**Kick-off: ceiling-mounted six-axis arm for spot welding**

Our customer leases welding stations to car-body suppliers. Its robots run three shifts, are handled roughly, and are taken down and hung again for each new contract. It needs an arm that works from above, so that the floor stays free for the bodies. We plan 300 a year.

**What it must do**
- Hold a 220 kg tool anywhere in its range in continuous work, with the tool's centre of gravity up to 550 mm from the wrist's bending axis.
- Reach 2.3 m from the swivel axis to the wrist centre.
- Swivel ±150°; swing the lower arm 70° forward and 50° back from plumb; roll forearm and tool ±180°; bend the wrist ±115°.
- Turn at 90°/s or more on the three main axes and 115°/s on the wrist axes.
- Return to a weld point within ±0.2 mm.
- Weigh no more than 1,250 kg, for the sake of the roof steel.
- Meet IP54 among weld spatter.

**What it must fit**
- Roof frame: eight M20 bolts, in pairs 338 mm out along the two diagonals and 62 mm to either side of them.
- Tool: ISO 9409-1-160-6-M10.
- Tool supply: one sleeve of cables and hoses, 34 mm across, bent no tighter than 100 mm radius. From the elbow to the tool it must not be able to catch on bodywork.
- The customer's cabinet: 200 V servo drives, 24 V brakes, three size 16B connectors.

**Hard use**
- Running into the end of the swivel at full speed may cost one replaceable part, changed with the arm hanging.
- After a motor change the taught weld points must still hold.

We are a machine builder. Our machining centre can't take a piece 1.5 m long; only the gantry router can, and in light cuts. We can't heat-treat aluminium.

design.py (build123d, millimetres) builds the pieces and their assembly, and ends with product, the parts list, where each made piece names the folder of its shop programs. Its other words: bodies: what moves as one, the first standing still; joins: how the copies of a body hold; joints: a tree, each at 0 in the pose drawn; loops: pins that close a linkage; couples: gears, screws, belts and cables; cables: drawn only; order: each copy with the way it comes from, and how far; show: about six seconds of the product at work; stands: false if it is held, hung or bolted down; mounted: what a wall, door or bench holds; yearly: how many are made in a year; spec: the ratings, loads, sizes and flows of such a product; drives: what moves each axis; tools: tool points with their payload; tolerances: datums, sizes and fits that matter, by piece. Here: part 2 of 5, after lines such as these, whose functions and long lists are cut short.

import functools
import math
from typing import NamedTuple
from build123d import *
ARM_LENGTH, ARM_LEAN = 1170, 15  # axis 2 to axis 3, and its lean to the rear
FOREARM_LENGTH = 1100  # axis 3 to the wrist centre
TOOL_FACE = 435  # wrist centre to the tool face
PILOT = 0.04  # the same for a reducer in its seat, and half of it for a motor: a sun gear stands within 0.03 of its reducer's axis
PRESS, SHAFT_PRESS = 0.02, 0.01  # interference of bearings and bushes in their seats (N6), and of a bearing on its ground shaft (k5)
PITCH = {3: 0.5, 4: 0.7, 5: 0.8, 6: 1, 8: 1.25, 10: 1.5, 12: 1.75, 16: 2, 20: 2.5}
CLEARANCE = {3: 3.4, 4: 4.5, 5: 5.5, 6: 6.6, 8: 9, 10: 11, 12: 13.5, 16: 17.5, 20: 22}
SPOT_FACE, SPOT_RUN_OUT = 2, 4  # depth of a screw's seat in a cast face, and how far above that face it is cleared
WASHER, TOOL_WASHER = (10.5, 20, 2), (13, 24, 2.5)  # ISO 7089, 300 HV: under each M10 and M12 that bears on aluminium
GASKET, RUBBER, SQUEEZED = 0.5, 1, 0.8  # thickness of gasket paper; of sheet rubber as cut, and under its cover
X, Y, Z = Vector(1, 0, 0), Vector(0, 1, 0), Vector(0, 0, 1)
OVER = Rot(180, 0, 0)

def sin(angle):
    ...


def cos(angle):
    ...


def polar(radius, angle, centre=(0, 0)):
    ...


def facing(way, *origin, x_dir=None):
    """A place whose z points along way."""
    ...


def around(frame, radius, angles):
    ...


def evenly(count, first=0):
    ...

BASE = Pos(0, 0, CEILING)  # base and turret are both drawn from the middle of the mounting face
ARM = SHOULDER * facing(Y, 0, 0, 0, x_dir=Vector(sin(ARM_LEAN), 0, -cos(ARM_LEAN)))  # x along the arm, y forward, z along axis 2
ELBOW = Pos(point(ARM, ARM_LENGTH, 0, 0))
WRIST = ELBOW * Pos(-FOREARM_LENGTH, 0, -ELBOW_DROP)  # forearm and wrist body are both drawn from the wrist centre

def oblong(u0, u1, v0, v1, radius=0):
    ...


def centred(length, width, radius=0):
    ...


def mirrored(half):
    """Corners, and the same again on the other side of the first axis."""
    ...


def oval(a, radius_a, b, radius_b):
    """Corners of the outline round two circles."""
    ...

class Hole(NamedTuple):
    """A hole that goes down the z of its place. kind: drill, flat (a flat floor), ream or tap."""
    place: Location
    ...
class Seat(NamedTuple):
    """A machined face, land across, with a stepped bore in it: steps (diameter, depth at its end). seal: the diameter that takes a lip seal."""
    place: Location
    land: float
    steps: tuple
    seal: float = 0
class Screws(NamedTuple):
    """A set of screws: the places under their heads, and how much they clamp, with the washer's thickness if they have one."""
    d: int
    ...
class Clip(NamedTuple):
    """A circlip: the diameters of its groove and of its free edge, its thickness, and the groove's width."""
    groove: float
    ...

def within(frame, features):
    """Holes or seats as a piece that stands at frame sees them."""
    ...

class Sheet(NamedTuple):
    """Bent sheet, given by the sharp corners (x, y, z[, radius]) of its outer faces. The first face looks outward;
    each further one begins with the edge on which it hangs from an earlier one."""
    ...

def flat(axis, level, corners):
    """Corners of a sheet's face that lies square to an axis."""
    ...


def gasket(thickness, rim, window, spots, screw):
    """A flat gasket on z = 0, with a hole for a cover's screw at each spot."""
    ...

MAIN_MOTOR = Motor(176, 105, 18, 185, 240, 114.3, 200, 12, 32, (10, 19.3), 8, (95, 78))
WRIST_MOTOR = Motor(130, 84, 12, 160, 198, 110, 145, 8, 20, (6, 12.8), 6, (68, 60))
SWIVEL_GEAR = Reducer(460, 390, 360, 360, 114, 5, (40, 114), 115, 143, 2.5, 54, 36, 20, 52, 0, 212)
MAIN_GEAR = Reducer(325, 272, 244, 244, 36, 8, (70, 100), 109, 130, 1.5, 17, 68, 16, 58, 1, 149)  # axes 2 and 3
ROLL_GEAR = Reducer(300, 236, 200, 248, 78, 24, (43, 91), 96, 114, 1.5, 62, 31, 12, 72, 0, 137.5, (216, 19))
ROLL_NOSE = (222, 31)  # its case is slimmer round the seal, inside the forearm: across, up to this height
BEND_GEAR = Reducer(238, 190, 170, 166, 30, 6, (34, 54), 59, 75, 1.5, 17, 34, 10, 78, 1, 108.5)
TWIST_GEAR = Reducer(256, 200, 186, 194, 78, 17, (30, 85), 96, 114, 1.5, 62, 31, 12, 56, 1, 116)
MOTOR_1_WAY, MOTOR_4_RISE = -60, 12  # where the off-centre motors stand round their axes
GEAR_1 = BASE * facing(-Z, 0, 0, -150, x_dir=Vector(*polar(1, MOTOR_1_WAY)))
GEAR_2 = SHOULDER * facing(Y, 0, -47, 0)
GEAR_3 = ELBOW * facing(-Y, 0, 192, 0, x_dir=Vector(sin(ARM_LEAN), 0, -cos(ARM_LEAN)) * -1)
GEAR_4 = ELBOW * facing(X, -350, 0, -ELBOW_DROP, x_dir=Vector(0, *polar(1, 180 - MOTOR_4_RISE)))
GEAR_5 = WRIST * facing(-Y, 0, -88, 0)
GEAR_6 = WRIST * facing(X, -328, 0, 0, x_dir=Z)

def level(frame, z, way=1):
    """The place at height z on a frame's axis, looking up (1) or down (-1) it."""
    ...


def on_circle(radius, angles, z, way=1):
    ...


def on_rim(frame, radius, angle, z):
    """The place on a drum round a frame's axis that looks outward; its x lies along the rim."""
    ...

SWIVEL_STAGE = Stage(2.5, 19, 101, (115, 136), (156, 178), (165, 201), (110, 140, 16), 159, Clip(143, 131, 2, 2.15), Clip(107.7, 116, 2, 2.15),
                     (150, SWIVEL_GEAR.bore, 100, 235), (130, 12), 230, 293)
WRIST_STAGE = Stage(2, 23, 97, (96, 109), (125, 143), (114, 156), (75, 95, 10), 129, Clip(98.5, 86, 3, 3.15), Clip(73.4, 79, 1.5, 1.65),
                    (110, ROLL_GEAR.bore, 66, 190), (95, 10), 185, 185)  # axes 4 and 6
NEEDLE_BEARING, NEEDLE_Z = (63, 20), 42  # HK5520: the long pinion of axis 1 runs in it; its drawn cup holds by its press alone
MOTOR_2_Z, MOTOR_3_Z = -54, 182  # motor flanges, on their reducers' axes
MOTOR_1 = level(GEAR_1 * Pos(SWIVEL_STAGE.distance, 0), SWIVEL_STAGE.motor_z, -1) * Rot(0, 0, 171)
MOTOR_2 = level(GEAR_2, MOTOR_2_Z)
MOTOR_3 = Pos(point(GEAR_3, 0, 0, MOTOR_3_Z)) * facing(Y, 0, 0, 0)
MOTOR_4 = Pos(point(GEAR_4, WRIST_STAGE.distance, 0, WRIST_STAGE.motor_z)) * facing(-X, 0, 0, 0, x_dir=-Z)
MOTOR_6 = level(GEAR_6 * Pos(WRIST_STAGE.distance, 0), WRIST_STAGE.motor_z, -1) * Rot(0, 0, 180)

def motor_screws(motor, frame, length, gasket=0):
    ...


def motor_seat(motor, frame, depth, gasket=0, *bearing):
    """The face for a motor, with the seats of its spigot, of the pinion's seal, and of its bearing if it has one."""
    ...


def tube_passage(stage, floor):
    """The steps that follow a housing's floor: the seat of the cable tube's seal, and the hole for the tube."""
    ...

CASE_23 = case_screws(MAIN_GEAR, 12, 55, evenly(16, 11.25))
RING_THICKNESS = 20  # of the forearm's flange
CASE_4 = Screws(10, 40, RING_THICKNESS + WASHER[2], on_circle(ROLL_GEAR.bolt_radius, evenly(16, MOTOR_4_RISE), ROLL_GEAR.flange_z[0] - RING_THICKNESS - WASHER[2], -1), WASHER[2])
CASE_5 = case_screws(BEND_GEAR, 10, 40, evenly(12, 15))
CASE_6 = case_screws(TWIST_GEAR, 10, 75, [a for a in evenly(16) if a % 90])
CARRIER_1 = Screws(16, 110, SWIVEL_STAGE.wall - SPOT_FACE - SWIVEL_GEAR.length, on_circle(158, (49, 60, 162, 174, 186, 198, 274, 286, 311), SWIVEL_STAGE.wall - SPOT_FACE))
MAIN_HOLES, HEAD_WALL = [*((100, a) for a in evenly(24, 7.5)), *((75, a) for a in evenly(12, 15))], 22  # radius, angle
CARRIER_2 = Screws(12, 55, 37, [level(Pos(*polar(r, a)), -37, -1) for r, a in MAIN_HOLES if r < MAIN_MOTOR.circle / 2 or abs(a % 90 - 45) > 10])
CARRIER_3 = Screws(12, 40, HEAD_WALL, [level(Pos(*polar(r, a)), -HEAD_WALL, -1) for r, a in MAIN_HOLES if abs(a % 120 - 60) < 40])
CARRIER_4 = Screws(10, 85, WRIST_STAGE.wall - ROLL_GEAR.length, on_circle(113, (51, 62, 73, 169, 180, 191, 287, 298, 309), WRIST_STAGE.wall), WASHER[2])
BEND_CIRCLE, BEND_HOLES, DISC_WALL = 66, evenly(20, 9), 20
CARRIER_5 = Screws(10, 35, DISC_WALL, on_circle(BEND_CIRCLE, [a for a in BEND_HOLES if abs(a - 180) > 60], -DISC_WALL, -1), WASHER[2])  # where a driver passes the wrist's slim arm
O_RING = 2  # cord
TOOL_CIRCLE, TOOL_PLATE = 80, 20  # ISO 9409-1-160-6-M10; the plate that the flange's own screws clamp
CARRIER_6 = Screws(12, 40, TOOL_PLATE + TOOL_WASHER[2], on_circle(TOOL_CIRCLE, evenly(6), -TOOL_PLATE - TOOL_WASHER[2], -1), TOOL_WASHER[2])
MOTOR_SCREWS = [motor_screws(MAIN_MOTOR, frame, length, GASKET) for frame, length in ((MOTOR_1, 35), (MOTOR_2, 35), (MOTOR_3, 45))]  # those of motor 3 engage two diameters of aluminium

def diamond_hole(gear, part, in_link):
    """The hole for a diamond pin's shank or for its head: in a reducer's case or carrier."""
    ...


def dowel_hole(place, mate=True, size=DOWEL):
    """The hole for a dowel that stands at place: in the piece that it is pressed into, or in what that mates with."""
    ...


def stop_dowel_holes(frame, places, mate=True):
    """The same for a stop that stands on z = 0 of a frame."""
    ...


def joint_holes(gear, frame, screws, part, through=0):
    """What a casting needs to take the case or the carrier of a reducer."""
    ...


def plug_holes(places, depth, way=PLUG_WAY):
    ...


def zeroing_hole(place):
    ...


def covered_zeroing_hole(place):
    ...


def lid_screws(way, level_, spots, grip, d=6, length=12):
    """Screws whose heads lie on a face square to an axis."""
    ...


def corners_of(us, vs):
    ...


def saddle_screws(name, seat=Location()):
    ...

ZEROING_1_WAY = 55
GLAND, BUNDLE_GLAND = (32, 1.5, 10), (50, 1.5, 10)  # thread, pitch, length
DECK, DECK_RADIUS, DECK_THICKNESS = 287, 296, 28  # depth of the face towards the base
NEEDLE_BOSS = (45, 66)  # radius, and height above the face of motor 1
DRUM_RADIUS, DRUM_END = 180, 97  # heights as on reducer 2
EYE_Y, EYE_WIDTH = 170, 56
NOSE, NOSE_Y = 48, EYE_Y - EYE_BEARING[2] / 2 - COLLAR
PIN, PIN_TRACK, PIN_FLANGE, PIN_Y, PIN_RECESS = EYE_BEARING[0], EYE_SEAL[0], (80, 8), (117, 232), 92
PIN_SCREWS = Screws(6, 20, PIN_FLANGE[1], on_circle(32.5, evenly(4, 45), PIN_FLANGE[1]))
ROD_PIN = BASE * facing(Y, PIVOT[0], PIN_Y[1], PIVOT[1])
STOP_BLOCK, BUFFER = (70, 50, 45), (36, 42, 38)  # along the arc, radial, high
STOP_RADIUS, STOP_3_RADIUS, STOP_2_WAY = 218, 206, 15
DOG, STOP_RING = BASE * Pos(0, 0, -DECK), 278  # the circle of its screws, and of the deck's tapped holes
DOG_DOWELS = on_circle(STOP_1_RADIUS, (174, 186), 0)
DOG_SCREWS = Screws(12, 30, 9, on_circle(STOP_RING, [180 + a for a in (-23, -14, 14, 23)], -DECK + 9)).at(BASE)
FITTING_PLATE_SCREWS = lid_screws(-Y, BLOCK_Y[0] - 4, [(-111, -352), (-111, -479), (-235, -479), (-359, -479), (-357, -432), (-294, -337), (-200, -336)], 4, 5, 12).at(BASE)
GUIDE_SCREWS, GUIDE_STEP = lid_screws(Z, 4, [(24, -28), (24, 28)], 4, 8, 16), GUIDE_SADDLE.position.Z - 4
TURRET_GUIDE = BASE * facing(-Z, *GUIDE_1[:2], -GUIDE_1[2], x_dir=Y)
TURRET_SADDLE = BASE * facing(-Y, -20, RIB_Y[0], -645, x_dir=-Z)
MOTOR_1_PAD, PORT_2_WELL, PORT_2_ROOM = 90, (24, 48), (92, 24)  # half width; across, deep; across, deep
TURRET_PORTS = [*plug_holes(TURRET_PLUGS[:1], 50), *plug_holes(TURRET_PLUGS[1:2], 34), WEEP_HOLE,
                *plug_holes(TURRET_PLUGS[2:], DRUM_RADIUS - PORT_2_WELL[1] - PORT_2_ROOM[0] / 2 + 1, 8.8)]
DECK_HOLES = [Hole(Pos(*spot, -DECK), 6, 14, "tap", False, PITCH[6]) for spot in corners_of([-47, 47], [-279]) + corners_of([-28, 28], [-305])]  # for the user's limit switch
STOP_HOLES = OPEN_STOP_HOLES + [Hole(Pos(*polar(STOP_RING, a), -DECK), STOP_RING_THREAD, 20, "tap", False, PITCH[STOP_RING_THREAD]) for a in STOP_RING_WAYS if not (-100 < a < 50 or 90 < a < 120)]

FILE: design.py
TURRET_SEATS = within(BASE, [
    Seat(level(GEAR_1, DECK - 150, -1), 0, ((SWIVEL_GEAR.crown, 6), (270, 46), (172, 68), *tube_passage(SWIVEL_STAGE, 68)), SWIVEL_STAGE.tube_seal[0]),
    motor_seat(MAIN_MOTOR, MOTOR_1, NEEDLE_BOSS[1] + 1, GASKET, (NEEDLE_BEARING[0] - 2 * PRESS, NEEDLE_Z + NEEDLE_BEARING[1] - GASKET)),
    Seat(level(GEAR_2, 6), 0, ((MAIN_GEAR.carrier, 6), (PORT_2_ROOM[0], 6 + PORT_2_ROOM[1]))),
    motor_seat(MAIN_MOTOR, MOTOR_2, 36, GASKET)])
PIN_BORES = [Hole(Location(), PIN_TRACK, PIN_Y[1] - NOSE_Y, "ream", False), Hole(Pos(0, 0, NOSE_Y - PIN_Y[1]), PIN, NOSE_Y - PIN_Y[0] + 1, "ream", False)]
ZEROING_2_WAY = 150


def pin_holes(frame):
    return [hole._replace(place=frame * hole.place) for hole in PIN_BORES + PIN_SCREWS.tapped()]


TURRET_HOLES = STOP_HOLES + DECK_HOLES + [Hole(facing(side * Y, x, side * 338, -313), 20, 40, "tap", False, PITCH[20]) for x, side in corners_of([-121, 121], [-1, 1])] + within(BASE, [
    *joint_holes(SWIVEL_GEAR, GEAR_1, CARRIER_1.spotted(32), "carrier"), *joint_holes(MAIN_GEAR, GEAR_2, CARRIER_2.sunk(-MOTOR_2_Z - GASKET - CARRIER_2.grip), "carrier"),
    *MOTOR_SCREWS[0].tapped(), *MOTOR_SCREWS[1].tapped(), *DOG_SCREWS.tapped(), *FITTING_PLATE_SCREWS.tapped(), *GUIDE_SCREWS.at(TURRET_GUIDE).tapped(),
    *pin_holes(ROD_PIN), *TURRET_PORTS, *saddle_screws("Turret saddle", TURRET_SADDLE).tapped(), *stop_dowel_holes(DOG, DOG_DOWELS), zeroing_hole(on_rim(BASE, DECK_RADIUS, ZEROING_1_WAY, -DECK - 12)),
    zeroing_hole(on_rim(GEAR_2, DRUM_RADIUS, ZEROING_2_WAY, DRUM_END - 12))])
ENCODER_GUARD_SCREWS = lid_screws(X, MAIN_MOTOR.side / 2 + 2, [(-25, -170), (25, -170)], 2, 5, 10)
ENCODER_GUARD = Sheet(2, -Z, [flat("z", -246, oblong(37, 90, -42, 42)), flat("x", 90, [(-37, -246), (37, -246), (37, -160, 5), (-37, -160, 5)]),
                              flat("y", -42, [(37, -246), (85, -246), (85, -190, 4), (50, -190, 4), (37, -215)])], ENCODER_GUARD_SCREWS.clear())

# ---------------------------------------------------------------- lower arm
ARM_INNER, ARM_NECK, ARM_OUTER = 84, 138, 253  # heights of the inner face before and beyond its step, and of the outer face
ARM_PLAN = [(-10, -260), (ARM_LENGTH, -162), (ARM_LENGTH, 162), (687, 100, 1000), (-10, 313)]
ARM_STEP = [(-20, ARM_INNER), (788, ARM_INNER, 75), (856, ARM_NECK, 60), (ARM_LENGTH + 10, ARM_NECK), (ARM_LENGTH + 10, 0), (-20, 0)]
ARM_CORNERS = (36, 52)  # radii along the rear and the front
ARM_WALL = 12
# The foot holds the open box by one wall, so the floor and both sides are thick round the throat, and thin out beyond it
ARM_THROAT = ([(-60, -235), (330, -212), (330, 180), (-60, 333)], 110, 242, 40)  # the room's round-cornered start: plan, from, to, radius
ARM_ROOM_ROWS = [(x, y0, y1, z0, ARM_OUTER, *ARM_CORNERS) for x, y0, y1, z0 in (
    (270, -226, 212, 99), (370, -228, 194, ARM_INNER), (480, -219, 162, ARM_INNER), (630, -207, 129, ARM_INNER), (765, -195, 119, ARM_INNER), (870, -187, 123, ARM_NECK), (1110, -167, 154, ARM_NECK))]
ARM_FOOT, ARM_HEAD = (178, 53, 111), (165, 136, 257)  # radius, from, to
HEAD_RECESS, HEAD_FLOOR = 134, 192 + HEAD_WALL + SPOT_FACE
ZEROING_3_WAY = 5  # below the horizontal, to the rear
ZEROING_3 = ELBOW * facing(Y, 0, 0, 0)
MOUTH = [(-40, -280), (-4, -280), (175, 330), (-40, 330)]
FOOT_WEB = [(-20, 150, 12), (60, 166, 60), (158, 236, 12), (185, 190, 12), (100, 0, 12), (30, -252, 12), (-34, -252, 12), (-70, -150, 12)]
FOOT_RIB = ([(-32, 98), (24, 98), (24, 185)], -248, -232)  # the rear wall runs out onto the web: side view, from, to
BARREL_PIVOT = (745, -80)
BARREL_PIN = ARM * Pos(*BARREL_PIVOT, PIN_Y[1])
ARM_WINDOWS = [(oblong(370, 480, -38, 38, 24), 60, 125), (oblong(150, 232, -30, 50, 18), 215, 270)]
PIVOT_RECESS = oblong(-72, 46, -56, 56, 38)
INNER_PADS = [(333, 4, 76), (651, -73, 76)]  # x, y, face: two tapped holes in each
OUTER_PADS, PAD_FACE = [(95, -70), (450, 10), (290, -125), (850, -50)], 266
ARM_STUDS = [(862, -2, 108), (862, -62, 108), (927, -19, 124), (927, -77, 124)]
SHORT_STUDS, SHORT_STUD = [(220, 181, 68), (1000, -150, 128)], 20
ARM_EAR = (480, -238, 100)  # x, how far it stands out behind, and where it begins
STOP_2 = ARM * Rot(0, 0, STOP_2_WAY) * facing(-Z, STOP_RADIUS, 0, 68, x_dir=Y)
STOP_3 = ARM * facing(-Z, ARM_LENGTH - STOP_3_RADIUS, 0, 100, x_dir=Y)
SPARE_STOP = Rot(0, 0, 33) * ARM.inverse() * STOP_2 * Pos(0, 0, 4)  # the pad for a stop that shortens the range
STOP_SCREWS = Screws(12, 50, 32, [Pos(0, y, 32) for y in (-11.5, 11.5)])
STOP_DOWELS = [Pos(x, 0) for x in (-21, 21)]
BUFFER_PLACES = [facing(side * X, side * STOP_BLOCK[0] / 2, 0, STOP_BLOCK[2] - BUFFER[2] / 2 - 2) for side in (-1, 1)]
BUFFER_SCREWS = Screws(8, 25, 12, [p * Pos(0, 0, 12) for p in BUFFER_PLACES])
ARM_GUIDES = [ARM * Pos(x - 24, y, PAD_FACE) for x, y in OUTER_PADS[2:]]
ARM_PLUGS = [ARM * Pos(*polar(105, a), ARM_FOOT[2]) for a in (75, 195)] + [ARM * Pos(ARM_LENGTH, 0, HEAD_FLOOR)]
ARM_SEATS = within(ARM, [Seat(level(GEAR_2, MAIN_GEAR.flange_z[1], -1), 2 * ARM_FOOT[0], ((MAIN_GEAR.spigot, 12), (MAIN_GEAR.crown + 8, 42))),
                         Seat(level(GEAR_3, 192 - ARM_HEAD[1]), 2 * ARM_HEAD[0], ((MAIN_GEAR.spigot + 5, 50), (MAIN_GEAR.carrier, 56)))])
FRAME_HOLES = [*(Hole(facing(-Z, x, y, 74), 10, 34, "tap", True, PITCH[10]) for x, y in ((95, 176), (0, -204))),  # they hold the casting on the machine's plate
               *(Hole(facing(-Z, *stud), 8, 30, "tap", True, PITCH[8]) for stud in ARM_STUDS[2:])]
FRAME_PASSAGES = [Hole(Pos(x, y, ARM_OUTER), 8, 20) for x, y, _ in ARM_STUDS[2:]]  # for those screws, in the far wall
SPARE_STOP_HOLES = [Hole(SPARE_STOP, 20, 10, through=False), *(Hole(SPARE_STOP * Pos(0, y), 8, 14, "tap", False, PITCH[8]) for y in (-17, 17))]
ARM_HOLES = [*FRAME_HOLES, *FRAME_PASSAGES, *SPARE_STOP_HOLES, *(Hole(facing(-Z, x, y + side * 28, z), 8, 14, "tap", False, PITCH[8]) for x, y, z in INNER_PADS for side in (-1, 1)),
             *(Hole(Pos(x, y + side * 28, PAD_FACE), 8, 14, "tap", False, PITCH[8]) for x, y in OUTER_PADS[:2] for side in (-1, 1)),
             *(Hole(facing(-Z, *stud), 8, 14, "tap", False, PITCH[8]) for stud in ARM_STUDS[:2] + SHORT_STUDS)] + within(ARM, [
    *joint_holes(MAIN_GEAR, GEAR_2, CASE_23.tapped(), "case"), *joint_holes(MAIN_GEAR, GEAR_3, CARRIER_3.spotted(20), "carrier"),
    *STOP_SCREWS.at(STOP_2).tapped(), *STOP_SCREWS.at(STOP_3).tapped(), *(h for g in ARM_GUIDES for h in GUIDE_SCREWS.at(g).tapped()),
    *stop_dowel_holes(STOP_2, STOP_DOWELS), *stop_dowel_holes(STOP_3, STOP_DOWELS), *pin_holes(BARREL_PIN), *plug_holes(ARM_PLUGS[:2], 17), *plug_holes(ARM_PLUGS[2:], HEAD_WALL + SPOT_FACE),
    zeroing_hole(on_rim(GEAR_2, ARM_FOOT[0], ZEROING_2_WAY, DRUM_END + 12)), zeroing_hole(on_rim(ZEROING_3, ARM_HEAD[0], ZEROING_3_WAY, ARM_HEAD[1] + 12))])

# The balancer pulls, for hanging reverses the moment of the arm's weight. Its 36 kN on a lever of up to 220 mm leave the drive of
# axis 2 some 5000 N m at worst, empty or with the payload on the tool face. Its rod is set in thread locker
EYE_MIDDLE = Pos(0, 0, EYE_Y - PIN_Y[1])
BALANCER_ENDS = [(pin * EYE_MIDDLE).position for pin in (BARREL_PIN, ROD_PIN)]
BALANCER_LENGTH = (BALANCER_ENDS[1] - BALANCER_ENDS[0]).length
BALANCER = Location(Plane(BALANCER_ENDS[0], Y, BALANCER_ENDS[1] - BALANCER_ENDS[0]))
BARREL, BARREL_BORE, PISTON_ROD, ROD_EYE, BARREL_EYE = (102, 690), (84, 430, 672), 60, 66, 54
PISTON, ROD_THREAD, EYE_FOOT = (635, 660), (36, 2, 36), 95

# ---------------------------------------------------------------- elbow
ELBOW_DRUM, MOTOR_3_PAD = [(0, 38), (175, 38, 10), (175, 92), (0, 92)], 94  # radius, y
ROLL_DRUM = [(0, 93), (158, 93, -2), (158, 124, 6), (148, 134, 10), (148, WRIST_STAGE.wall, 8), (0, WRIST_STAGE.wall)]  # heights as on reducer 4
ELBOW_BOX, ELBOW_BOX_Y = [(-275, 150, 5), (-95, 150), (-95, -65, 6), (-232, -65), (-275, -25, 8)], (-86, 42)
ELBOW_BOX_ROOM = [(-259, 134, 8), (-111, 134, 8), (-111, -49, 8), (-225, -49, 8), (-259, -18, 8)]
ELBOW_WEB, ELBOW_WEB_Y = [(-225, -40), (-225, -322), (-165, -322, 30), (60, -160), (0, 0)], (55, 90)
LIFTING_LUG = (222, -33)  # radius, angle
USER_PAD, USER_PAD_ANGLES = (161, 12, 30), (8, 19, 33)  # for the user's fittings, on the drum: radius, half width, y
GLAND_PLATE_RIM, GLAND_PLATE_FACE = [(-274, 149, 4), (-96, 149, 4), (-96, -64, 4), (-231, -64, 4), (-274, -24, 4)], ELBOW_BOX_Y[0] - SQUEEZED - 4
GLAND_PLATE_SPOTS = [(-267, 142), (-185, 142), (-103, 142), (-103, 42), (-103, -57), (-185, -57), (-267, -18), (-267, 60)]
GLAND_PLATE_SCREWS = lid_screws(-Y, GLAND_PLATE_FACE, GLAND_PLATE_SPOTS, 4 + SQUEEZED, 5, 12).at(ELBOW)
ELBOW_GLANDS = [ELBOW * facing(-Y, x, GLAND_PLATE_FACE, z) for x, z in ((-158, 85), (-218, 43), (-158, 0))]
GLAND_PLATE = Sheet(4, -Y, [flat("y", GLAND_PLATE_FACE, GLAND_PLATE_RIM)],
                    within(ELBOW, [*GLAND_PLATE_SCREWS._replace(grip=4).clear(), *(Hole(p, GLAND[0], 4, "tap", True, GLAND[1]) for p in ELBOW_GLANDS)]))
GLAND_GASKET = gasket(RUBBER, GLAND_PLATE_RIM, ELBOW_BOX_ROOM, GLAND_PLATE_SPOTS, 5)
MOTOR_4_SCREWS = motor_screws(WRIST_MOTOR, MOTOR_4, 25)
GUARD, GUARD_EAR = 3, -180  # thickness of the guards that stand free; the face for that of motor 4
MOTOR_GUARD_SCREWS = lid_screws(-X, GUARD_EAR - GUARD, [(-218, -150), (-218, -275), (-185, -310), (-135, -310)], GUARD, 5, 12).at(ELBOW)
MOTOR_GUARD = Sheet(GUARD, -Y, [flat("y", -240, oblong(GUARD_EAR - GUARD, 46, -300, -95)),
                            flat("x", GUARD_EAR - GUARD, [(-240, -95), (-240, -294), (-204, -324, 5), (-122, -324, 4), (-122, -292, 4), (-200, -266, 10), (-200, -95, 3)]),
                            [(-160, -240, -300), (46, -240, -300), (46, -205, -330, 4), (-160, -205, -330, 4)]], within(ELBOW, MOTOR_GUARD_SCREWS.clear()))
KEEL = -360  # the pad under axis 4 that carries the junction box
JUNCTION_TILT, JUNCTION_SIZE, JUNCTION_WALL = 48, (152, 67, 260), 9
JUNCTION = ELBOW * facing(Y, 197, -198, KEEL - 4, x_dir=Vector(cos(JUNCTION_TILT), 0, sin(JUNCTION_TILT)))
END_SPOTS = corners_of([JUNCTION_WALL / 2, JUNCTION_SIZE[0] / 2, JUNCTION_SIZE[0] - JUNCTION_WALL / 2], [JUNCTION_WALL / 2, JUNCTION_SIZE[1] - JUNCTION_WALL / 2])
END_SCREWS, END_RIM = lid_screws(Z, 2 + SQUEEZED, END_SPOTS, 2 + SQUEEZED, 4, 10), oblong(0, JUNCTION_SIZE[0], 0, JUNCTION_SIZE[1], 2)
JUNCTION_ROOM = oblong(JUNCTION_WALL, JUNCTION_SIZE[0] - JUNCTION_WALL, JUNCTION_WALL, JUNCTION_SIZE[1] - JUNCTION_WALL, 3)
JUNCTION_ENDS = [Pos(0, 0, JUNCTION_SIZE[2]), Pos(0, JUNCTION_SIZE[1], 0) * OVER]
JUNCTION_END = Sheet(2, Z, [flat("z", 2 + SQUEEZED, END_RIM)], END_SCREWS._replace(grip=2).clear())
JUNCTION_TOP = facing(Y, JUNCTION_SIZE[0] / 2, JUNCTION_SIZE[1], JUNCTION_SIZE[2] / 2)  # its lid lies here, over a window
JUNCTION_LID_RIM, JUNCTION_WINDOW = centred(JUNCTION_SIZE[0] - 4, JUNCTION_SIZE[2] - 4, 2), centred(JUNCTION_SIZE[0] - 44, JUNCTION_SIZE[2] - 44, 12)
JUNCTION_LID_SPOTS = [spot for spot in corners_of([-63, 0, 63], [-115, 0, 115]) if any(spot)]
JUNCTION_LID_SCREWS = lid_screws(Z, 2 + SQUEEZED, JUNCTION_LID_SPOTS, 2 + SQUEEZED, 4, 10)
JUNCTION_LID = Sheet(2, Z, [flat("z", 2 + SQUEEZED, JUNCTION_LID_RIM)], JUNCTION_LID_SCREWS._replace(grip=2).clear())
END_GASKET, JUNCTION_LID_GASKET = gasket(RUBBER, END_RIM, JUNCTION_ROOM, END_SPOTS, 4), gasket(RUBBER, JUNCTION_LID_RIM, JUNCTION_WINDOW, JUNCTION_LID_SPOTS, 4)
JUNCTION_GLAND = facing(X, JUNCTION_SIZE[0], JUNCTION_SIZE[1] / 2, 55)
JUNCTION_SCREWS = lid_screws(-X, -4, corners_of([42], [80, 150, 220]), 4, 6, 12).at(JUNCTION)
JUNCTION_PORT, SIGNAL_SOCKET = facing(-Y, JUNCTION_SIZE[0] / 2, 0, 228), (38, 22)
JUNCTION_HOLES = [*(h for end in JUNCTION_ENDS for h in END_SCREWS.at(end).tapped()), *within(JUNCTION, JUNCTION_SCREWS.tapped(JUNCTION_WALL)), *JUNCTION_LID_SCREWS.at(JUNCTION_TOP).tapped(JUNCTION_WALL),
                  *(Hole(p, GLAND[0], JUNCTION_WALL, "tap", True, GLAND[1]) for p in (JUNCTION_GLAND, JUNCTION_PORT))]
KEEL_SCREWS = lid_screws(-Z, KEEL - 4, corners_of([-215, -180], [-28, 28]), 4, 8, 20).at(ELBOW)
SHELF_WEB = 36  # a flange along the far edge stiffens the shelf

SHELF_KNEE = 197 - 4 / math.tan(math.radians(90 - JUNCTION_TILT))
SHELF_TIP = (SHELF_KNEE + 71.5 * sin(JUNCTION_TILT), KEEL - 71.5 * cos(JUNCTION_TILT))
BOX_SHELF = Sheet(4, Z, [flat("z", KEEL, [(-230, -45, 6), (40, -45, 40), (150, -140, 20), (SHELF_KNEE, -140), (SHELF_KNEE, 45), (-230, 45)]),
                         [(SHELF_KNEE, -140, KEEL), (SHELF_KNEE, 35, KEEL), (SHELF_TIP[0], 35, SHELF_TIP[1], 6), (SHELF_TIP[0], -140, SHELF_TIP[1], 6)],
                         flat("y", 45, [(-230, KEEL), (160, KEEL), (160, KEEL - SHELF_WEB, 10), (-230, KEEL - SHELF_WEB, 10)])],
                  within(ELBOW, [*KEEL_SCREWS.clear(), *JUNCTION_SCREWS.clear()]))
BRACKET = 6  # thickness
BRACKET_SCREWS = lid_screws(Y, ELBOW_WEB_Y[1] + BRACKET, [(-130, -225), (-80, -225)], BRACKET, 8, 20).at(ELBOW)
BRACKET_TOP, BRACKET_TAB, BRACKET_MIDDLE = -180, 292, 45  # z of its deck; y of the tab that carries a saddle, and x of that
ELBOW_SADDLE = ELBOW * facing(Y, BRACKET_MIDDLE, BRACKET_TAB, BRACKET_TOP + 30, x_dir=-Z)
TAB_ENDS, TAB_BACK = (BRACKET_MIDDLE - 48, BRACKET_MIDDLE + 48), BRACKET_TAB - BRACKET
ELBOW_BRACKET = Sheet(BRACKET, Z, [flat("z", BRACKET_TOP, [(-146, ELBOW_WEB_Y[1]), (-10, ELBOW_WEB_Y[1]), (-10, 190, 20), (TAB_ENDS[1], 240, 20), (TAB_ENDS[1], TAB_BACK), (TAB_ENDS[0], TAB_BACK), (TAB_ENDS[0], 262, 6), (-146, 205, 20)]),
                             flat("y", ELBOW_WEB_Y[1], [(-146, BRACKET_TOP), (-60, BRACKET_TOP), (-60, -242, 6), (-146, -242, 6)]),
                             flat("y", TAB_BACK, [(TAB_ENDS[0], BRACKET_TOP), (TAB_ENDS[1], BRACKET_TOP), (TAB_ENDS[1], BRACKET_TOP + 46, 6), (TAB_ENDS[0], BRACKET_TOP + 46, 6)])],
                      within(ELBOW, [*BRACKET_SCREWS.clear(), *saddle_screws("Trunk saddle", ELBOW_SADDLE).tapped(BRACKET)]))
ELBOW_PLUGS = [ELBOW * facing(-Y, 6, 38, 112), GEAR_4 * on_circle(84, [110], WRIST_STAGE.wall)[0]]
ELBOW_SEATS = within(ELBOW, [
    Seat(level(GEAR_3, MAIN_GEAR.flange_z[1], -1), 350, ((MAIN_GEAR.spigot, 12), (MAIN_GEAR.crown + 8, 40))),
    motor_seat(MAIN_MOTOR, MOTOR_3, 50, GASKET),
    Seat(level(GEAR_4, 93, -1), 0, ((254, 15), (ROLL_GEAR.crown, 21), (202, 54), (120, 67), *tube_passage(WRIST_STAGE, 67)), WRIST_STAGE.tube_seal[0]),
    motor_seat(WRIST_MOTOR, MOTOR_4, 67)])
ELBOW_HOLES = [Hole(facing(Y, polar(*LIFTING_LUG)[0], ELBOW_WEB_Y[1], polar(*LIFTING_LUG)[1]), 22, ELBOW_WEB_Y[1] - ELBOW_WEB_Y[0]),
               *(Hole(p, 8, 14, "tap", False, PITCH[8]) for p in around(facing(-Y, 0, USER_PAD[2], 0), USER_PAD[0], USER_PAD_ANGLES))] + within(ELBOW, [
    *joint_holes(MAIN_GEAR, GEAR_3, CASE_23.tapped(), "case"), *joint_holes(ROLL_GEAR, GEAR_4, CARRIER_4.spotted(24), "carrier"), *MOTOR_SCREWS[2].tapped(), *MOTOR_4_SCREWS.tapped(),
    zeroing_hole(on_rim(ZEROING_3, ELBOW_DRUM[1][0], ZEROING_3_WAY, 80)), zeroing_hole(on_rim(GEAR_4, ROLL_DRUM[1][0], MOTOR_4_RISE, 102)),
    *GLAND_PLATE_SCREWS.tapped(), *MOTOR_GUARD_SCREWS.tapped(15), *KEEL_SCREWS.tapped(), *BRACKET_SCREWS.tapped(), *plug_holes(ELBOW_PLUGS[:1], 16), *plug_holes(ELBOW_PLUGS[1:], 43)])

# ---------------------------------------------------------------- forearm
FOREARM_END = FOREARM_LENGTH - 350 + ROLL_GEAR.flange_z[0]
# A box with round corners flows into the round neck, which swells towards the flange
FOREARM_ROWS = [(350, -166, 102, -115, 115, 32, 20), (410, -164, 102, -115, 115, 46, 22), (480, -155, 102, -113, 113, 72, 36), (550, -128, 102, -107, 107, 88, 80),
                (615, -104, 104, -104, 104, 102, 102), (640, -101, 101, -101, 101, 99, 99)]
FOREARM_NECK = [(600, 0), (600, 102), (635, 106, 250), (730, 123, 60), (780, 126), (780, 0)]  # along axis 4, radius
FOREARM_WALL = 13
FOREARM_THROAT = ([(-122, -100, 47), (75, -100, 30), (75, 100, 30), (-122, 100, 47)], 290, 345)  # the room's round-cornered start: section, from, to
FOREARM_ROOM_ROWS = [(345, -135, 88, -113, 113, 60, 43), (385, -160, 100, -115, 115, 56, 26), *FOREARM_ROWS[2:4], (590, -110, 103, -104, 104, 100, 96)]
NECK_ROOM = [(540, 0), (540, 86), (570, 90), (625, 91), (730, 109), (780, 112), (780, 0)]
FORK_WINDOW = [(-140, -122), (310, -122, 85), (310, 140), (-140, 140)]
CHEEK_RING = [(0, 34), (128, 34), (128, 86, 11), (0, 86)]  # heights as on reducer 5
GREASE_WALL = (250, 87)  # the belt case's floor is raised over the reducer's grease room: across, height
RING_BACK = 254  # the flange's back is machined outside this diameter
BELT_END, BELT_CASE, BELT_FLOOR, BELT_FACE = (477, 15), (102, 90), -165, -211  # the rear round, radii at both ends
BELT_RIM = 14
BELT_PITCH, PULLEY_TEETH, BELT_TEETH, BELT_WIDTH = 8, 32, 140, 15  # HTD 1120-8M-15
BELT_SPAN = BELT_PITCH * (BELT_TEETH - PULLEY_TEETH) / 2
BELT_WAY = math.degrees(math.atan2(BELT_END[1], BELT_END[0]))
PULLEY, PULLEY_LENGTH, PULLEY_FLANGE = 80.12, 21, (86, 3)
GROOVE_DEPTH, GROOVE_BOTTOM, GROOVE_FLANK, GROOVE_TIP = 3.6, 2.63, 6, 1.02  # ISO 13050 H8M: depth, radius, angle, radius
PULLEY_CUP, PULLEY_NOSE = (61, 8), (32, 3.5)  # it reaches over its bearing, which keeps the belt's overhang short: across, deep; across, long
BELT_LINE = WRIST * facing(-Y, 0, BELT_FLOOR, 0) * Rot(0, 0, BELT_WAY)
MOTOR_5, MOTOR_5_TURN = BELT_LINE * Pos(BELT_SPAN, 0), 90  # it is turned so that its sockets lie clear of the tool's bundle
MOTOR_PLATE_THICKNESS, MOTOR_PLATE_SPOTS, WIDE_WASHER = 8, [(-84, -50), (-84, 50), (88, -26), (88, 26)], (8.4, 21, 4)  # DIN 7349
# The plate shuts the motor's window all round: it lies on a gasket, on a raised and machined part of the belt case's floor
MOTOR_WINDOW, MOTOR_LAND, MOTOR_LAND_HEIGHT = centred(138, 133, 10), -102, 2  # where the land begins
CASE_END = math.hypot(*BELT_END) - BELT_SPAN  # from the motor to the middle of the case's rear round
MOTOR_PLATE_HALF = BELT_CASE[1] - BELT_RIM - 2.5
MOTOR_PLATE_RIM = mirrored([(MOTOR_LAND + 4, -MOTOR_PLATE_HALF, 6), (CASE_END + MOTOR_PLATE_HALF, -MOTOR_PLATE_HALF, MOTOR_PLATE_HALF)])
MOTOR_PLATE_GASKET = gasket(GASKET, MOTOR_PLATE_RIM, MOTOR_WINDOW, MOTOR_PLATE_SPOTS, 8)
MOTOR_5_SCREWS = motor_screws(WRIST_MOTOR, MOTOR_5, 20)
MOTOR_PLATE_SCREWS = lid_screws(Z, MOTOR_PLATE_THICKNESS + WIDE_WASHER[2], MOTOR_PLATE_SPOTS, MOTOR_PLATE_THICKNESS + WIDE_WASHER[2] + GASKET, 8, 25)
MOTOR_PLATE = Sheet(MOTOR_PLATE_THICKNESS, Z, [flat("z", MOTOR_PLATE_THICKNESS, MOTOR_PLATE_RIM)],
                    [*(Hole(Pos(*spot, MOTOR_PLATE_THICKNESS), 12, MOTOR_PLATE_THICKNESS) for spot in MOTOR_PLATE_SPOTS), *within(MOTOR_5, MOTOR_5_SCREWS.tapped(MOTOR_PLATE_THICKNESS)),
                     Hole(Pos(0, 0, MOTOR_PLATE_THICKNESS), WRIST_MOTOR.spigot + 0.4, MOTOR_PLATE_THICKNESS)])  # its wide holes let the belt be tensioned
# The input of axis 5, with heights as on its reducer: a lip seal towards the grease, then a double-row bearing that is preloaded
# in itself. Two circlips hold it on the shaft, a shoulder and a circlip in the housing
HOUSING_START, HOUSING_Z, HOUSING_END, HOUSING_FLANGE, HOUSING_SPIGOT = 71, 89, 103.5, (116, 5), 60
INPUT_BEARING, INPUT_BEARING_Z, INPUT_SEAL = (20, 47, 20.6), 78.5, (20, 30, 5)  # 3204-2RS
INPUT_CLIP, HOUSING_CLIP = Clip(19, 25, 1.2, 1.3), Clip(49.5, 40.5, 1.75, 1.85)  # DIN 471, DIN 472
HOUSING_CLIP_Z, SEAL_END = INPUT_BEARING_Z + INPUT_BEARING[2], HOUSING_START + INPUT_SEAL[2]
INPUT_CLIP_Z = (INPUT_BEARING_Z - INPUT_CLIP.slot, HOUSING_CLIP_Z)
INPUT_HOUSING = ([(38, SEAL_END), (HOUSING_SPIGOT - PILOT / 2, HOUSING_Z), (HOUSING_FLANGE[0], HOUSING_Z + HOUSING_FLANGE[1]), (57, HOUSING_END)],
                 [(INPUT_SEAL[1], SEAL_END), (26, SEAL_END + 1), (32, INPUT_BEARING_Z - 0.5), (41, INPUT_BEARING_Z), (INPUT_BEARING[1] - PRESS, HOUSING_END)])
HOUSING_CHAMFER = 0.3
HOUSING_SCREWS = Screws(4, 12, HOUSING_FLANGE[1], on_circle(52, evenly(4), HOUSING_Z + HOUSING_FLANGE[1]))
# Each pulley is shrunk onto its shaft, 0.03 tight, which alone holds three times the motor's peak. It has a key too, and a washer on an end screw
PULLEY_Z, PULLEY_SEAT, SHRINK = 96.5, WRIST_MOTOR.shaft - 0.02, 0.03
END_WASHER, END_SCREW = (6.6, 28, 4), (6, 20, 13.44)  # ISO 10642: thread, length, head
INPUT_SHAFT_Z = 58
INPUT_SHAFT = [(28.5, 12.5), (INPUT_BEARING[0] + SHAFT_PRESS, INPUT_CLIP_Z[1] + INPUT_CLIP.slot / 2 - INPUT_SHAFT_Z), (PULLEY_SEAT, PULLEY_Z + PULLEY_LENGTH - INPUT_SHAFT_Z)]
PARALLEL_KEY = (6, 14)  # DIN 6885: square, length
COVER_RIM, COVER_FACE, COVER_EDGE = oval((0, 0), BELT_CASE[0] - 1, BELT_END, BELT_CASE[1] - 1), BELT_FACE - GASKET - 3, 7.5  # from the case's side to a screw
BELT_ROOM = oval((0, 0), BELT_CASE[0] - BELT_RIM, BELT_END, BELT_CASE[1] - BELT_RIM)
COVER_SPOTS = [*(polar(BELT_CASE[0] - COVER_EDGE, BELT_WAY + a) for a in range(90, 271, 45)), *(polar(BELT_CASE[1] - COVER_EDGE, BELT_WAY + a, BELT_END) for a in range(-90, 91, 45)),
               *(polar(side * (BELT_CASE[0] - COVER_EDGE + (BELT_CASE[1] - BELT_CASE[0]) * k / 7), BELT_WAY + 90, (BELT_END[0] * k / 7, BELT_END[1] * k / 7)) for side in (-1, 1) for k in range(1, 7))]
COVER_SCREWS = lid_screws(-Y, COVER_FACE, COVER_SPOTS, 3 + GASKET, 5, 12).at(WRIST)
BELT_COVER = Sheet(3, -Y, [flat("y", COVER_FACE, COVER_RIM)], within(WRIST, COVER_SCREWS._replace(grip=3).clear()))
COVER_GASKET = gasket(GASKET, COVER_RIM, BELT_ROOM, COVER_SPOTS, 5)
SIDE_WINDOW = (305, 405, 40)  # the cables leave through the forearm's side and the root of the cheek: from, to, half height
CHEEK_Y, CHEEK_SIDE = (104, 129), mirrored([(-52, 52, 52), (30, 52, 80), (80, 42, 80), (215, 42, 30), (305, 108, 20), (352, 108, 8), (352, SIDE_WINDOW[2], 4), (SIDE_WINDOW[0], SIDE_WINDOW[2], 10)])
CHEEK_SCREWS = lid_screws(Y, CHEEK_Y[1], corners_of([331], [-92, -56, 56, 92]), CHEEK_Y[1] - CHEEK_Y[0], 10, 45).at(WRIST)._replace(washer=WASHER[2])
EDGE_X, EDGE_HALF, EDGE_SLANT = SIDE_WINDOW[0] + 4, 28, 50  # a bent strip on the window's front edge, over which the cables slide; the angle of its lip
EDGE_LIP = polar(16, 180 - EDGE_SLANT, (EDGE_X, CHEEK_Y[1] + 3))
EDGE_SCREWS = lid_screws(-Y, CHEEK_Y[0] - 2, corners_of([290], [-20, 20]), 2, 6, 12).at(WRIST)
EDGE_GUARD = Sheet(2, -Y, [flat("y", CHEEK_Y[0] - 2, [(EDGE_X, -EDGE_HALF), (EDGE_X, EDGE_HALF), (282, EDGE_HALF, 4), (282, -EDGE_HALF, 4)]),
                           flat("x", EDGE_X, [(y, side * EDGE_HALF) for y, side in ((CHEEK_Y[0] - 2, -1), (CHEEK_Y[0] - 2, 1), (CHEEK_Y[1] + 3, 1), (CHEEK_Y[1] + 3, -1))]),
                           [(EDGE_X, CHEEK_Y[1] + 3, -EDGE_HALF), (EDGE_X, CHEEK_Y[1] + 3, EDGE_HALF), (*EDGE_LIP, EDGE_HALF, 4), (*EDGE_LIP, -EDGE_HALF, 4)]], within(WRIST, EDGE_SCREWS.clear()))
FOREARM_SADDLE = WRIST * facing(-Y, 487, 86, 45)  # on a pad inside the wall, across from the motor's window
# The support pin is hollow, and as wide inside as the arm's tubes: the tool's bundle and the leads of motor 6 cross the joint along
# axis 5, where they are not pulled. It has play in the cheek, so it finds the reducer's axis by its bearing before its screws are drawn
SUPPORT_BEARING, SUPPORT_Y = (70, 90, 10), (68, 96)  # 6814-2RS; the wrist's slim arm
SUPPORT = WRIST * facing(-Y, 0, CHEEK_Y[1], 0)
SUPPORT_Z, SUPPORT_PLAY, SUPPORT_PASSAGE, SUPPORT_BOSS = CHEEK_Y[1] - SUPPORT_Y[1], 0.5, 84, 108
SUPPORT_PIN = [(100, 0), (74, SUPPORT_Z), (SUPPORT_BEARING[0] + SHAFT_PRESS, SUPPORT_Z + SUPPORT_BEARING[2])]
SUPPORT_BORE, LINER_BORE, LINER_COLLAR = 62, 58, (70, 3)  # an acetal bush lines it, and snaps behind its far edge
SUPPORT_SCREWS = Screws(5, 16, 6, on_circle(44, evenly(12, 15), -6, -1))  # class 12.9; they carry the bearing's load by friction, on bare faces
CHEEK_DOWELS = [WRIST * facing(-Y, 331, CHEEK_Y[0], z) for z in (-74, 74)]
CHEEK_HOLES = within(WRIST, [*CHEEK_SCREWS.spotted(22), *SUPPORT_SCREWS.at(SUPPORT).tapped(), Hole(SUPPORT * OVER, SUPPORT_PIN[1][0] + SUPPORT_PLAY, CHEEK_Y[1] - CHEEK_Y[0]),
                             *EDGE_SCREWS.tapped(), *(h for p in CHEEK_DOWELS for h in dowel_hole(p, False))])
GUARD_TOP, GUARD_WAIST = 122, 43  # the faceted guards over the wrist's cables
LIPPED_WAIST = 25  # the long strip is bent along both edges, which stiffens it
SIDE_GUARD_SCREWS = Screws(5, 12, GUARD, [WRIST * facing(side * Z, x, 165, side * GUARD_TOP) for x, side in corners_of([372, 472], [-1, 1])])


def faceted(y_in, y_edge, y_out, strip, slant, top, waist=GUARD_WAIST):
    """Faces of a guard: its outer strip, a slanted face above and below it, and a top and bottom; each from one x to another."""
    faces, y_lip = [flat("y", y_out, oblong(*strip, -waist, waist))], y_out + (y_edge - y_out) * (GUARD_WAIST - waist) / (GUARD_TOP - waist)
    for side in (-1, 1):
        lip = [(x, y_lip, side * GUARD_WAIST) for x in (slant[0], strip[0])] if waist < GUARD_WAIST else []
        faces += [[(strip[0] if lip else slant[0], y_out, side * waist), (slant[1], y_out, side * waist), (top[1], y_edge, side * GUARD_TOP), (top[0], y_edge, side * GUARD_TOP), *lip],
                  flat("z", side * GUARD_TOP, [(top[0], y_edge), (top[1], y_edge), (top[1], y_in, 3), (top[0], y_in, 3)])]
    return faces


def guard_end(x, y_in, y_edge, y_out, waist=GUARD_WAIST):
    """The flap that closes one end of a guard."""
    return flat("x", x, [(y_out, 5 - waist), (y_out, waist - 5), (y_out - 9, waist - 1), (y_edge - 4, GUARD_TOP - 4), (y_in, GUARD_TOP - 4, 3),
                         (y_in, 4 - GUARD_TOP, 3), (y_edge - 4, 4 - GUARD_TOP), (y_out - 9, 1 - waist)])


SIDE_GUARD = Sheet(GUARD, Y, [*faceted(87, 182, 230, (10, 496), (240, 488), (321, 488), LIPPED_WAIST), guard_end(496, 104, 182, 230, LIPPED_WAIST)], within(WRIST, SIDE_GUARD_SCREWS.clear()))
FOREARM_PLUGS = [on_rim(GEAR_5, CHEEK_RING[1][0], 270, 65)]  # the other port of axis 5 is in the middle of the wrist's disc
FOREARM_LUG, WRIST_LUG = (-121, -188, 0), (-190, -122, -15)  # the zeroing holes of axis 5
ZEROING_5 = [WRIST * facing(-Y, *lug, x_dir=Z) for lug in (FOREARM_LUG, WRIST_LUG)]
ZEROING_4 = WRIST * facing(-Y, 738, -124, 0, x_dir=Z)
FOREARM_SEATS = within(WRIST, [Seat(level(GEAR_4, ROLL_GEAR.flange_z[0]), ROLL_GEAR.flange, ((ROLL_GEAR.spigot, 13), (ROLL_NOSE[0] + 4, 21))),
                               Seat(level(GEAR_5, 34, -1), 0, ((BEND_GEAR.flange + 4, 20), (BEND_GEAR.spigot, 27), (BEND_GEAR.crown + 6, 42))),
                               Seat(level(GEAR_5, HOUSING_Z), HOUSING_FLANGE[0] + 2, ((HOUSING_SPIGOT + 2.6 * O_RING, 0.8 * O_RING), (HOUSING_SPIGOT, 20)))])
RING_SEAT = WRIST.inverse() * level(GEAR_4, ROLL_GEAR.flange_z[0] - RING_THICKNESS)
FOREARM_HOLES = within(WRIST, [
    *CHEEK_SCREWS.tapped(), *HOUSING_SCREWS.at(GEAR_5).tapped(),
    *joint_holes(ROLL_GEAR, GEAR_4, CASE_4.clear(), "case"), *joint_holes(BEND_GEAR, GEAR_5, CASE_5.tapped(), "case"), *COVER_SCREWS.tapped(),
    *MOTOR_PLATE_SCREWS.at(MOTOR_5).tapped(), *SIDE_GUARD_SCREWS.tapped(13), *(h for p in CHEEK_DOWELS for h in dowel_hole(p)), *plug_holes(FOREARM_PLUGS, 46),
    *(hole._replace(place=level(hole.place, -hole.depth, -1)) for hole in saddle_screws("Forearm saddle", FOREARM_SADDLE).tapped(FOREARM_WALL + 3)),
    *covered_zeroing_hole(ZEROING_5[0]), zeroing_hole(ZEROING_4), *(Hole(ZEROING_4 * Pos(x, 0), 4, 8, "tap", False, PITCH[4]) for x in (-13, 13))])

# ---------------------------------------------------------------- wrist
WRIST_DRUM = [(0, 85), (128, 85), (128, 112, 6), (108, 128), (0, 128)]  # heights as on reducer 6
WRIST_ROWS = [(-220, -112, 112, -112, 112, 110, 110), (-180, -110, 108, -110, 120, 92, 98), (-140, -107, 102, -106, 133, 62, 76), (-70, -104, 98, -102, 132, 42, 50), (0, -104, 96, -100, 132, 36, 44)]
WRIST_DISC = [(0, -DISC_WALL), (126, -DISC_WALL, 6), (126, 22), (0, 22)]  # heights as on reducer 5
WRIST_BOSS = [(-228, 100), (-209, 171, 8), (-150, 171), (-150, 100)]
COVER_TOP, COVER_HALF, COVER_BOTTOM = 190, 76, -150
MOTOR_6_SCREWS = motor_screws(WRIST_MOTOR, MOTOR_6, 25)
TOP_COVER_SCREWS = lid_screws(Z, COVER_TOP, corners_of([-170], [-25, 25]), 2, 5, 10).at(WRIST)
BOTTOM_COVER_SCREWS = lid_screws(-Z, COVER_BOTTOM, corners_of([-205, -160], [-30, 30]), 2, 5, 10).at(WRIST)


def channel(level_, x0, x1, *rim):
    return [flat("z", level_, oblong(x0, x1, -COVER_HALF, COVER_HALF)), *(flat("y", side * COVER_HALF, [(x0, level_), (x1, level_), *rim]) for side in (-1, 1))]


TOP_COVER = Sheet(2, Z, channel(COVER_TOP, -185, 50, (50, 134, 3), (-185, 134, 3)),
                  [*within(WRIST, TOP_COVER_SCREWS.clear()), *(Hole(Pos(*spot, COVER_TOP), 4, 2) for spot in corners_of([-114, 17], [40, 64]))])  # four holes for cable ties
BOTTOM_COVER = Sheet(2, -Z, channel(COVER_BOTTOM, -232, 57, (57, -128, 3), (-30, -128, 20), (-80, -106, 20), (-232, -106, 3)), within(WRIST, BOTTOM_COVER_SCREWS.clear()))
YOKE, YOKE_Y = 5, 132  # thickness
YOKE_SCREWS = lid_screws(Y, YOKE_Y + YOKE, corners_of([-218], [-20, 20]), YOKE, 6, 16).at(WRIST)
WRIST_GUARD_SCREWS = Screws(5, 8, GUARD, [WRIST * facing(side * Z, x, 166, side * GUARD_TOP) for x, side in corners_of([-245, -205], [-1, 1])])
GUARD_FRONT = -267
FLAP_SCREWS = lid_screws(-X, GUARD_FRONT, corners_of([162], [-53, 53]), GUARD, 5, 8).at(WRIST)
GUARD_YOKE = Sheet(YOKE, -Y, [flat("y", YOKE_Y, oblong(GUARD_FRONT + GUARD, -192, GUARD - GUARD_TOP, GUARD_TOP - GUARD)),
                           *(flat("z", side * (GUARD_TOP - GUARD), [(-254, YOKE_Y), (-192, YOKE_Y), (-192, 180, 4), (-254, 180, 4)]) for side in (-1, 1)),
                           flat("x", GUARD_FRONT + GUARD, [(YOKE_Y, -70), (YOKE_Y, 70), (175, 70, 4), (175, -70, 4)])],
                   within(WRIST, [*YOKE_SCREWS.clear(), *WRIST_GUARD_SCREWS.tapped(YOKE), *FLAP_SCREWS.tapped(YOKE)]))
WRIST_GUARD = Sheet(GUARD, Y, [*faceted(138, 191, 240, (GUARD_FRONT, -2), (-259, -100), (-259, -184)), guard_end(GUARD_FRONT, YOKE_Y, 191, 240)],
                    within(WRIST, [*WRIST_GUARD_SCREWS.clear(), *FLAP_SCREWS.clear()]))
WRIST_PLUGS = [WRIST * facing(-Y, -197, -44, 140), WRIST * facing(-Y, *WRIST_LUG[:2], 26), level(GEAR_5, -DISC_WALL, -1)]
WRIST_SADDLE = GEAR_5 * Rot(0, 0, -45) * level(Pos(102, 0), -DISC_WALL - 8, -1)  # on a pad of the disc
ZEROING_6_WAY = 90
WRIST_SEATS = within(WRIST, [
    Seat(level(GEAR_6, TWIST_GEAR.flange_z[1], -1), TWIST_GEAR.flange, ((TWIST_GEAR.spigot, 62), (120, 75), *tube_passage(WRIST_STAGE, 75)), WRIST_STAGE.tube_seal[0]),
    motor_seat(WRIST_MOTOR, MOTOR_6, 67),
    Seat(level(GEAR_5, 22), 250, ((BEND_GEAR.spigot + 4, 17), (BEND_GEAR.carrier, 22)))])
DISC_HOLES = [hole._replace(place=level(hole.place, -DISC_WALL, -1)) if hole.through else hole for hole in CARRIER_5.spotted(22)]
DRUM_PASSAGES = [Hole(WRIST.inverse() * level(GEAR_6 * Pos(side * 11, side * 115), WRIST_DRUM[0][1], -1), 7, depth)
                 for side, depth in ((1, 75), (-1, 43))]  # for the screws that hold the casting on the machine's plate
WRIST_HOLES = DRUM_PASSAGES + within(WRIST, [
    *joint_holes(TWIST_GEAR, GEAR_6, CASE_6.tapped(), "case"), *joint_holes(BEND_GEAR, GEAR_5, DISC_HOLES, "carrier"), *MOTOR_6_SCREWS.tapped(),
    *TOP_COVER_SCREWS.tapped(), *BOTTOM_COVER_SCREWS.tapped(), *YOKE_SCREWS.tapped(), *plug_holes(WRIST_PLUGS[:2], 40), *plug_holes(WRIST_PLUGS[2:], DISC_WALL), *saddle_screws("Wrist saddle", WRIST_SADDLE).tapped(),
    *covered_zeroing_hole(ZEROING_5[1]), zeroing_hole(on_rim(GEAR_6, WRIST_DRUM[1][0], ZEROING_6_WAY, 97)),
    Hole(WRIST * facing(Y, 0, SUPPORT_Y[1], 0), SUPPORT_BEARING[1] - PRESS, SUPPORT_BEARING[2], "ream", False), Hole(WRIST * facing(Y, 0, SUPPORT_Y[1], 0), SUPPORT_PASSAGE, SUPPORT_Y[1] - SUPPORT_Y[0])])
TOOL = GEAR_6 * OVER
TOOL_LENGTH, TOOL_DIAMETER, TOOL_BORE = TOOL_FACE - 328, 200, 100
TOOL_SPIGOT = (WRIST_STAGE.tube[0] - PILOT, 4)
TOOL_RING, TOOL_SCALLOP = 28, (84, 109)  # the front ring's thickness; a pocket across, and how far its middle is from the axis
# The tool's threads are steel inserts. Their keys lock them. They go in last, so a straight driver reaches the flange's own screws through their holes
TOOL_INSERT, TOOL_THREADS = (14, 1.5, 12), on_circle(TOOL_CIRCLE, evenly(6), TOOL_LENGTH)  # outer thread, pitch, length
TOOL_HOLES = [*(Hole(p, TOOL_INSERT[0], TOOL_RING, "tap", True, TOOL_INSERT[1]) for p in TOOL_THREADS),
              *(Hole(p, 10, 12, "ream", False) for p in on_circle(TOOL_CIRCLE, (30, 210), TOOL_LENGTH)), *(Hole(p, 8, 10, "ream", False) for p in on_circle(62.5, (120, 300), TOOL_LENGTH)),
              *within(OVER, [*(Hole(p * Pos(0, 0, -CARRIER_6.grip) * OVER, CLEARANCE[CARRIER_6.d], TOOL_PLATE) for p in CARRIER_6.places), diamond_hole(TWIST_GEAR, "carrier", True),
                             zeroing_hole(on_rim(Location(), TOOL_DIAMETER / 2, ZEROING_6_WAY, -TOOL_PLATE / 2))])]
BUSH_SHANK, BUSH_LENGTH, BUSH_BEAD, BUSH_PLAY = 30, 36, (0.45, 4), 0.1  # it lines each mouth of a cable tube at which cables turn; its bead's height and length
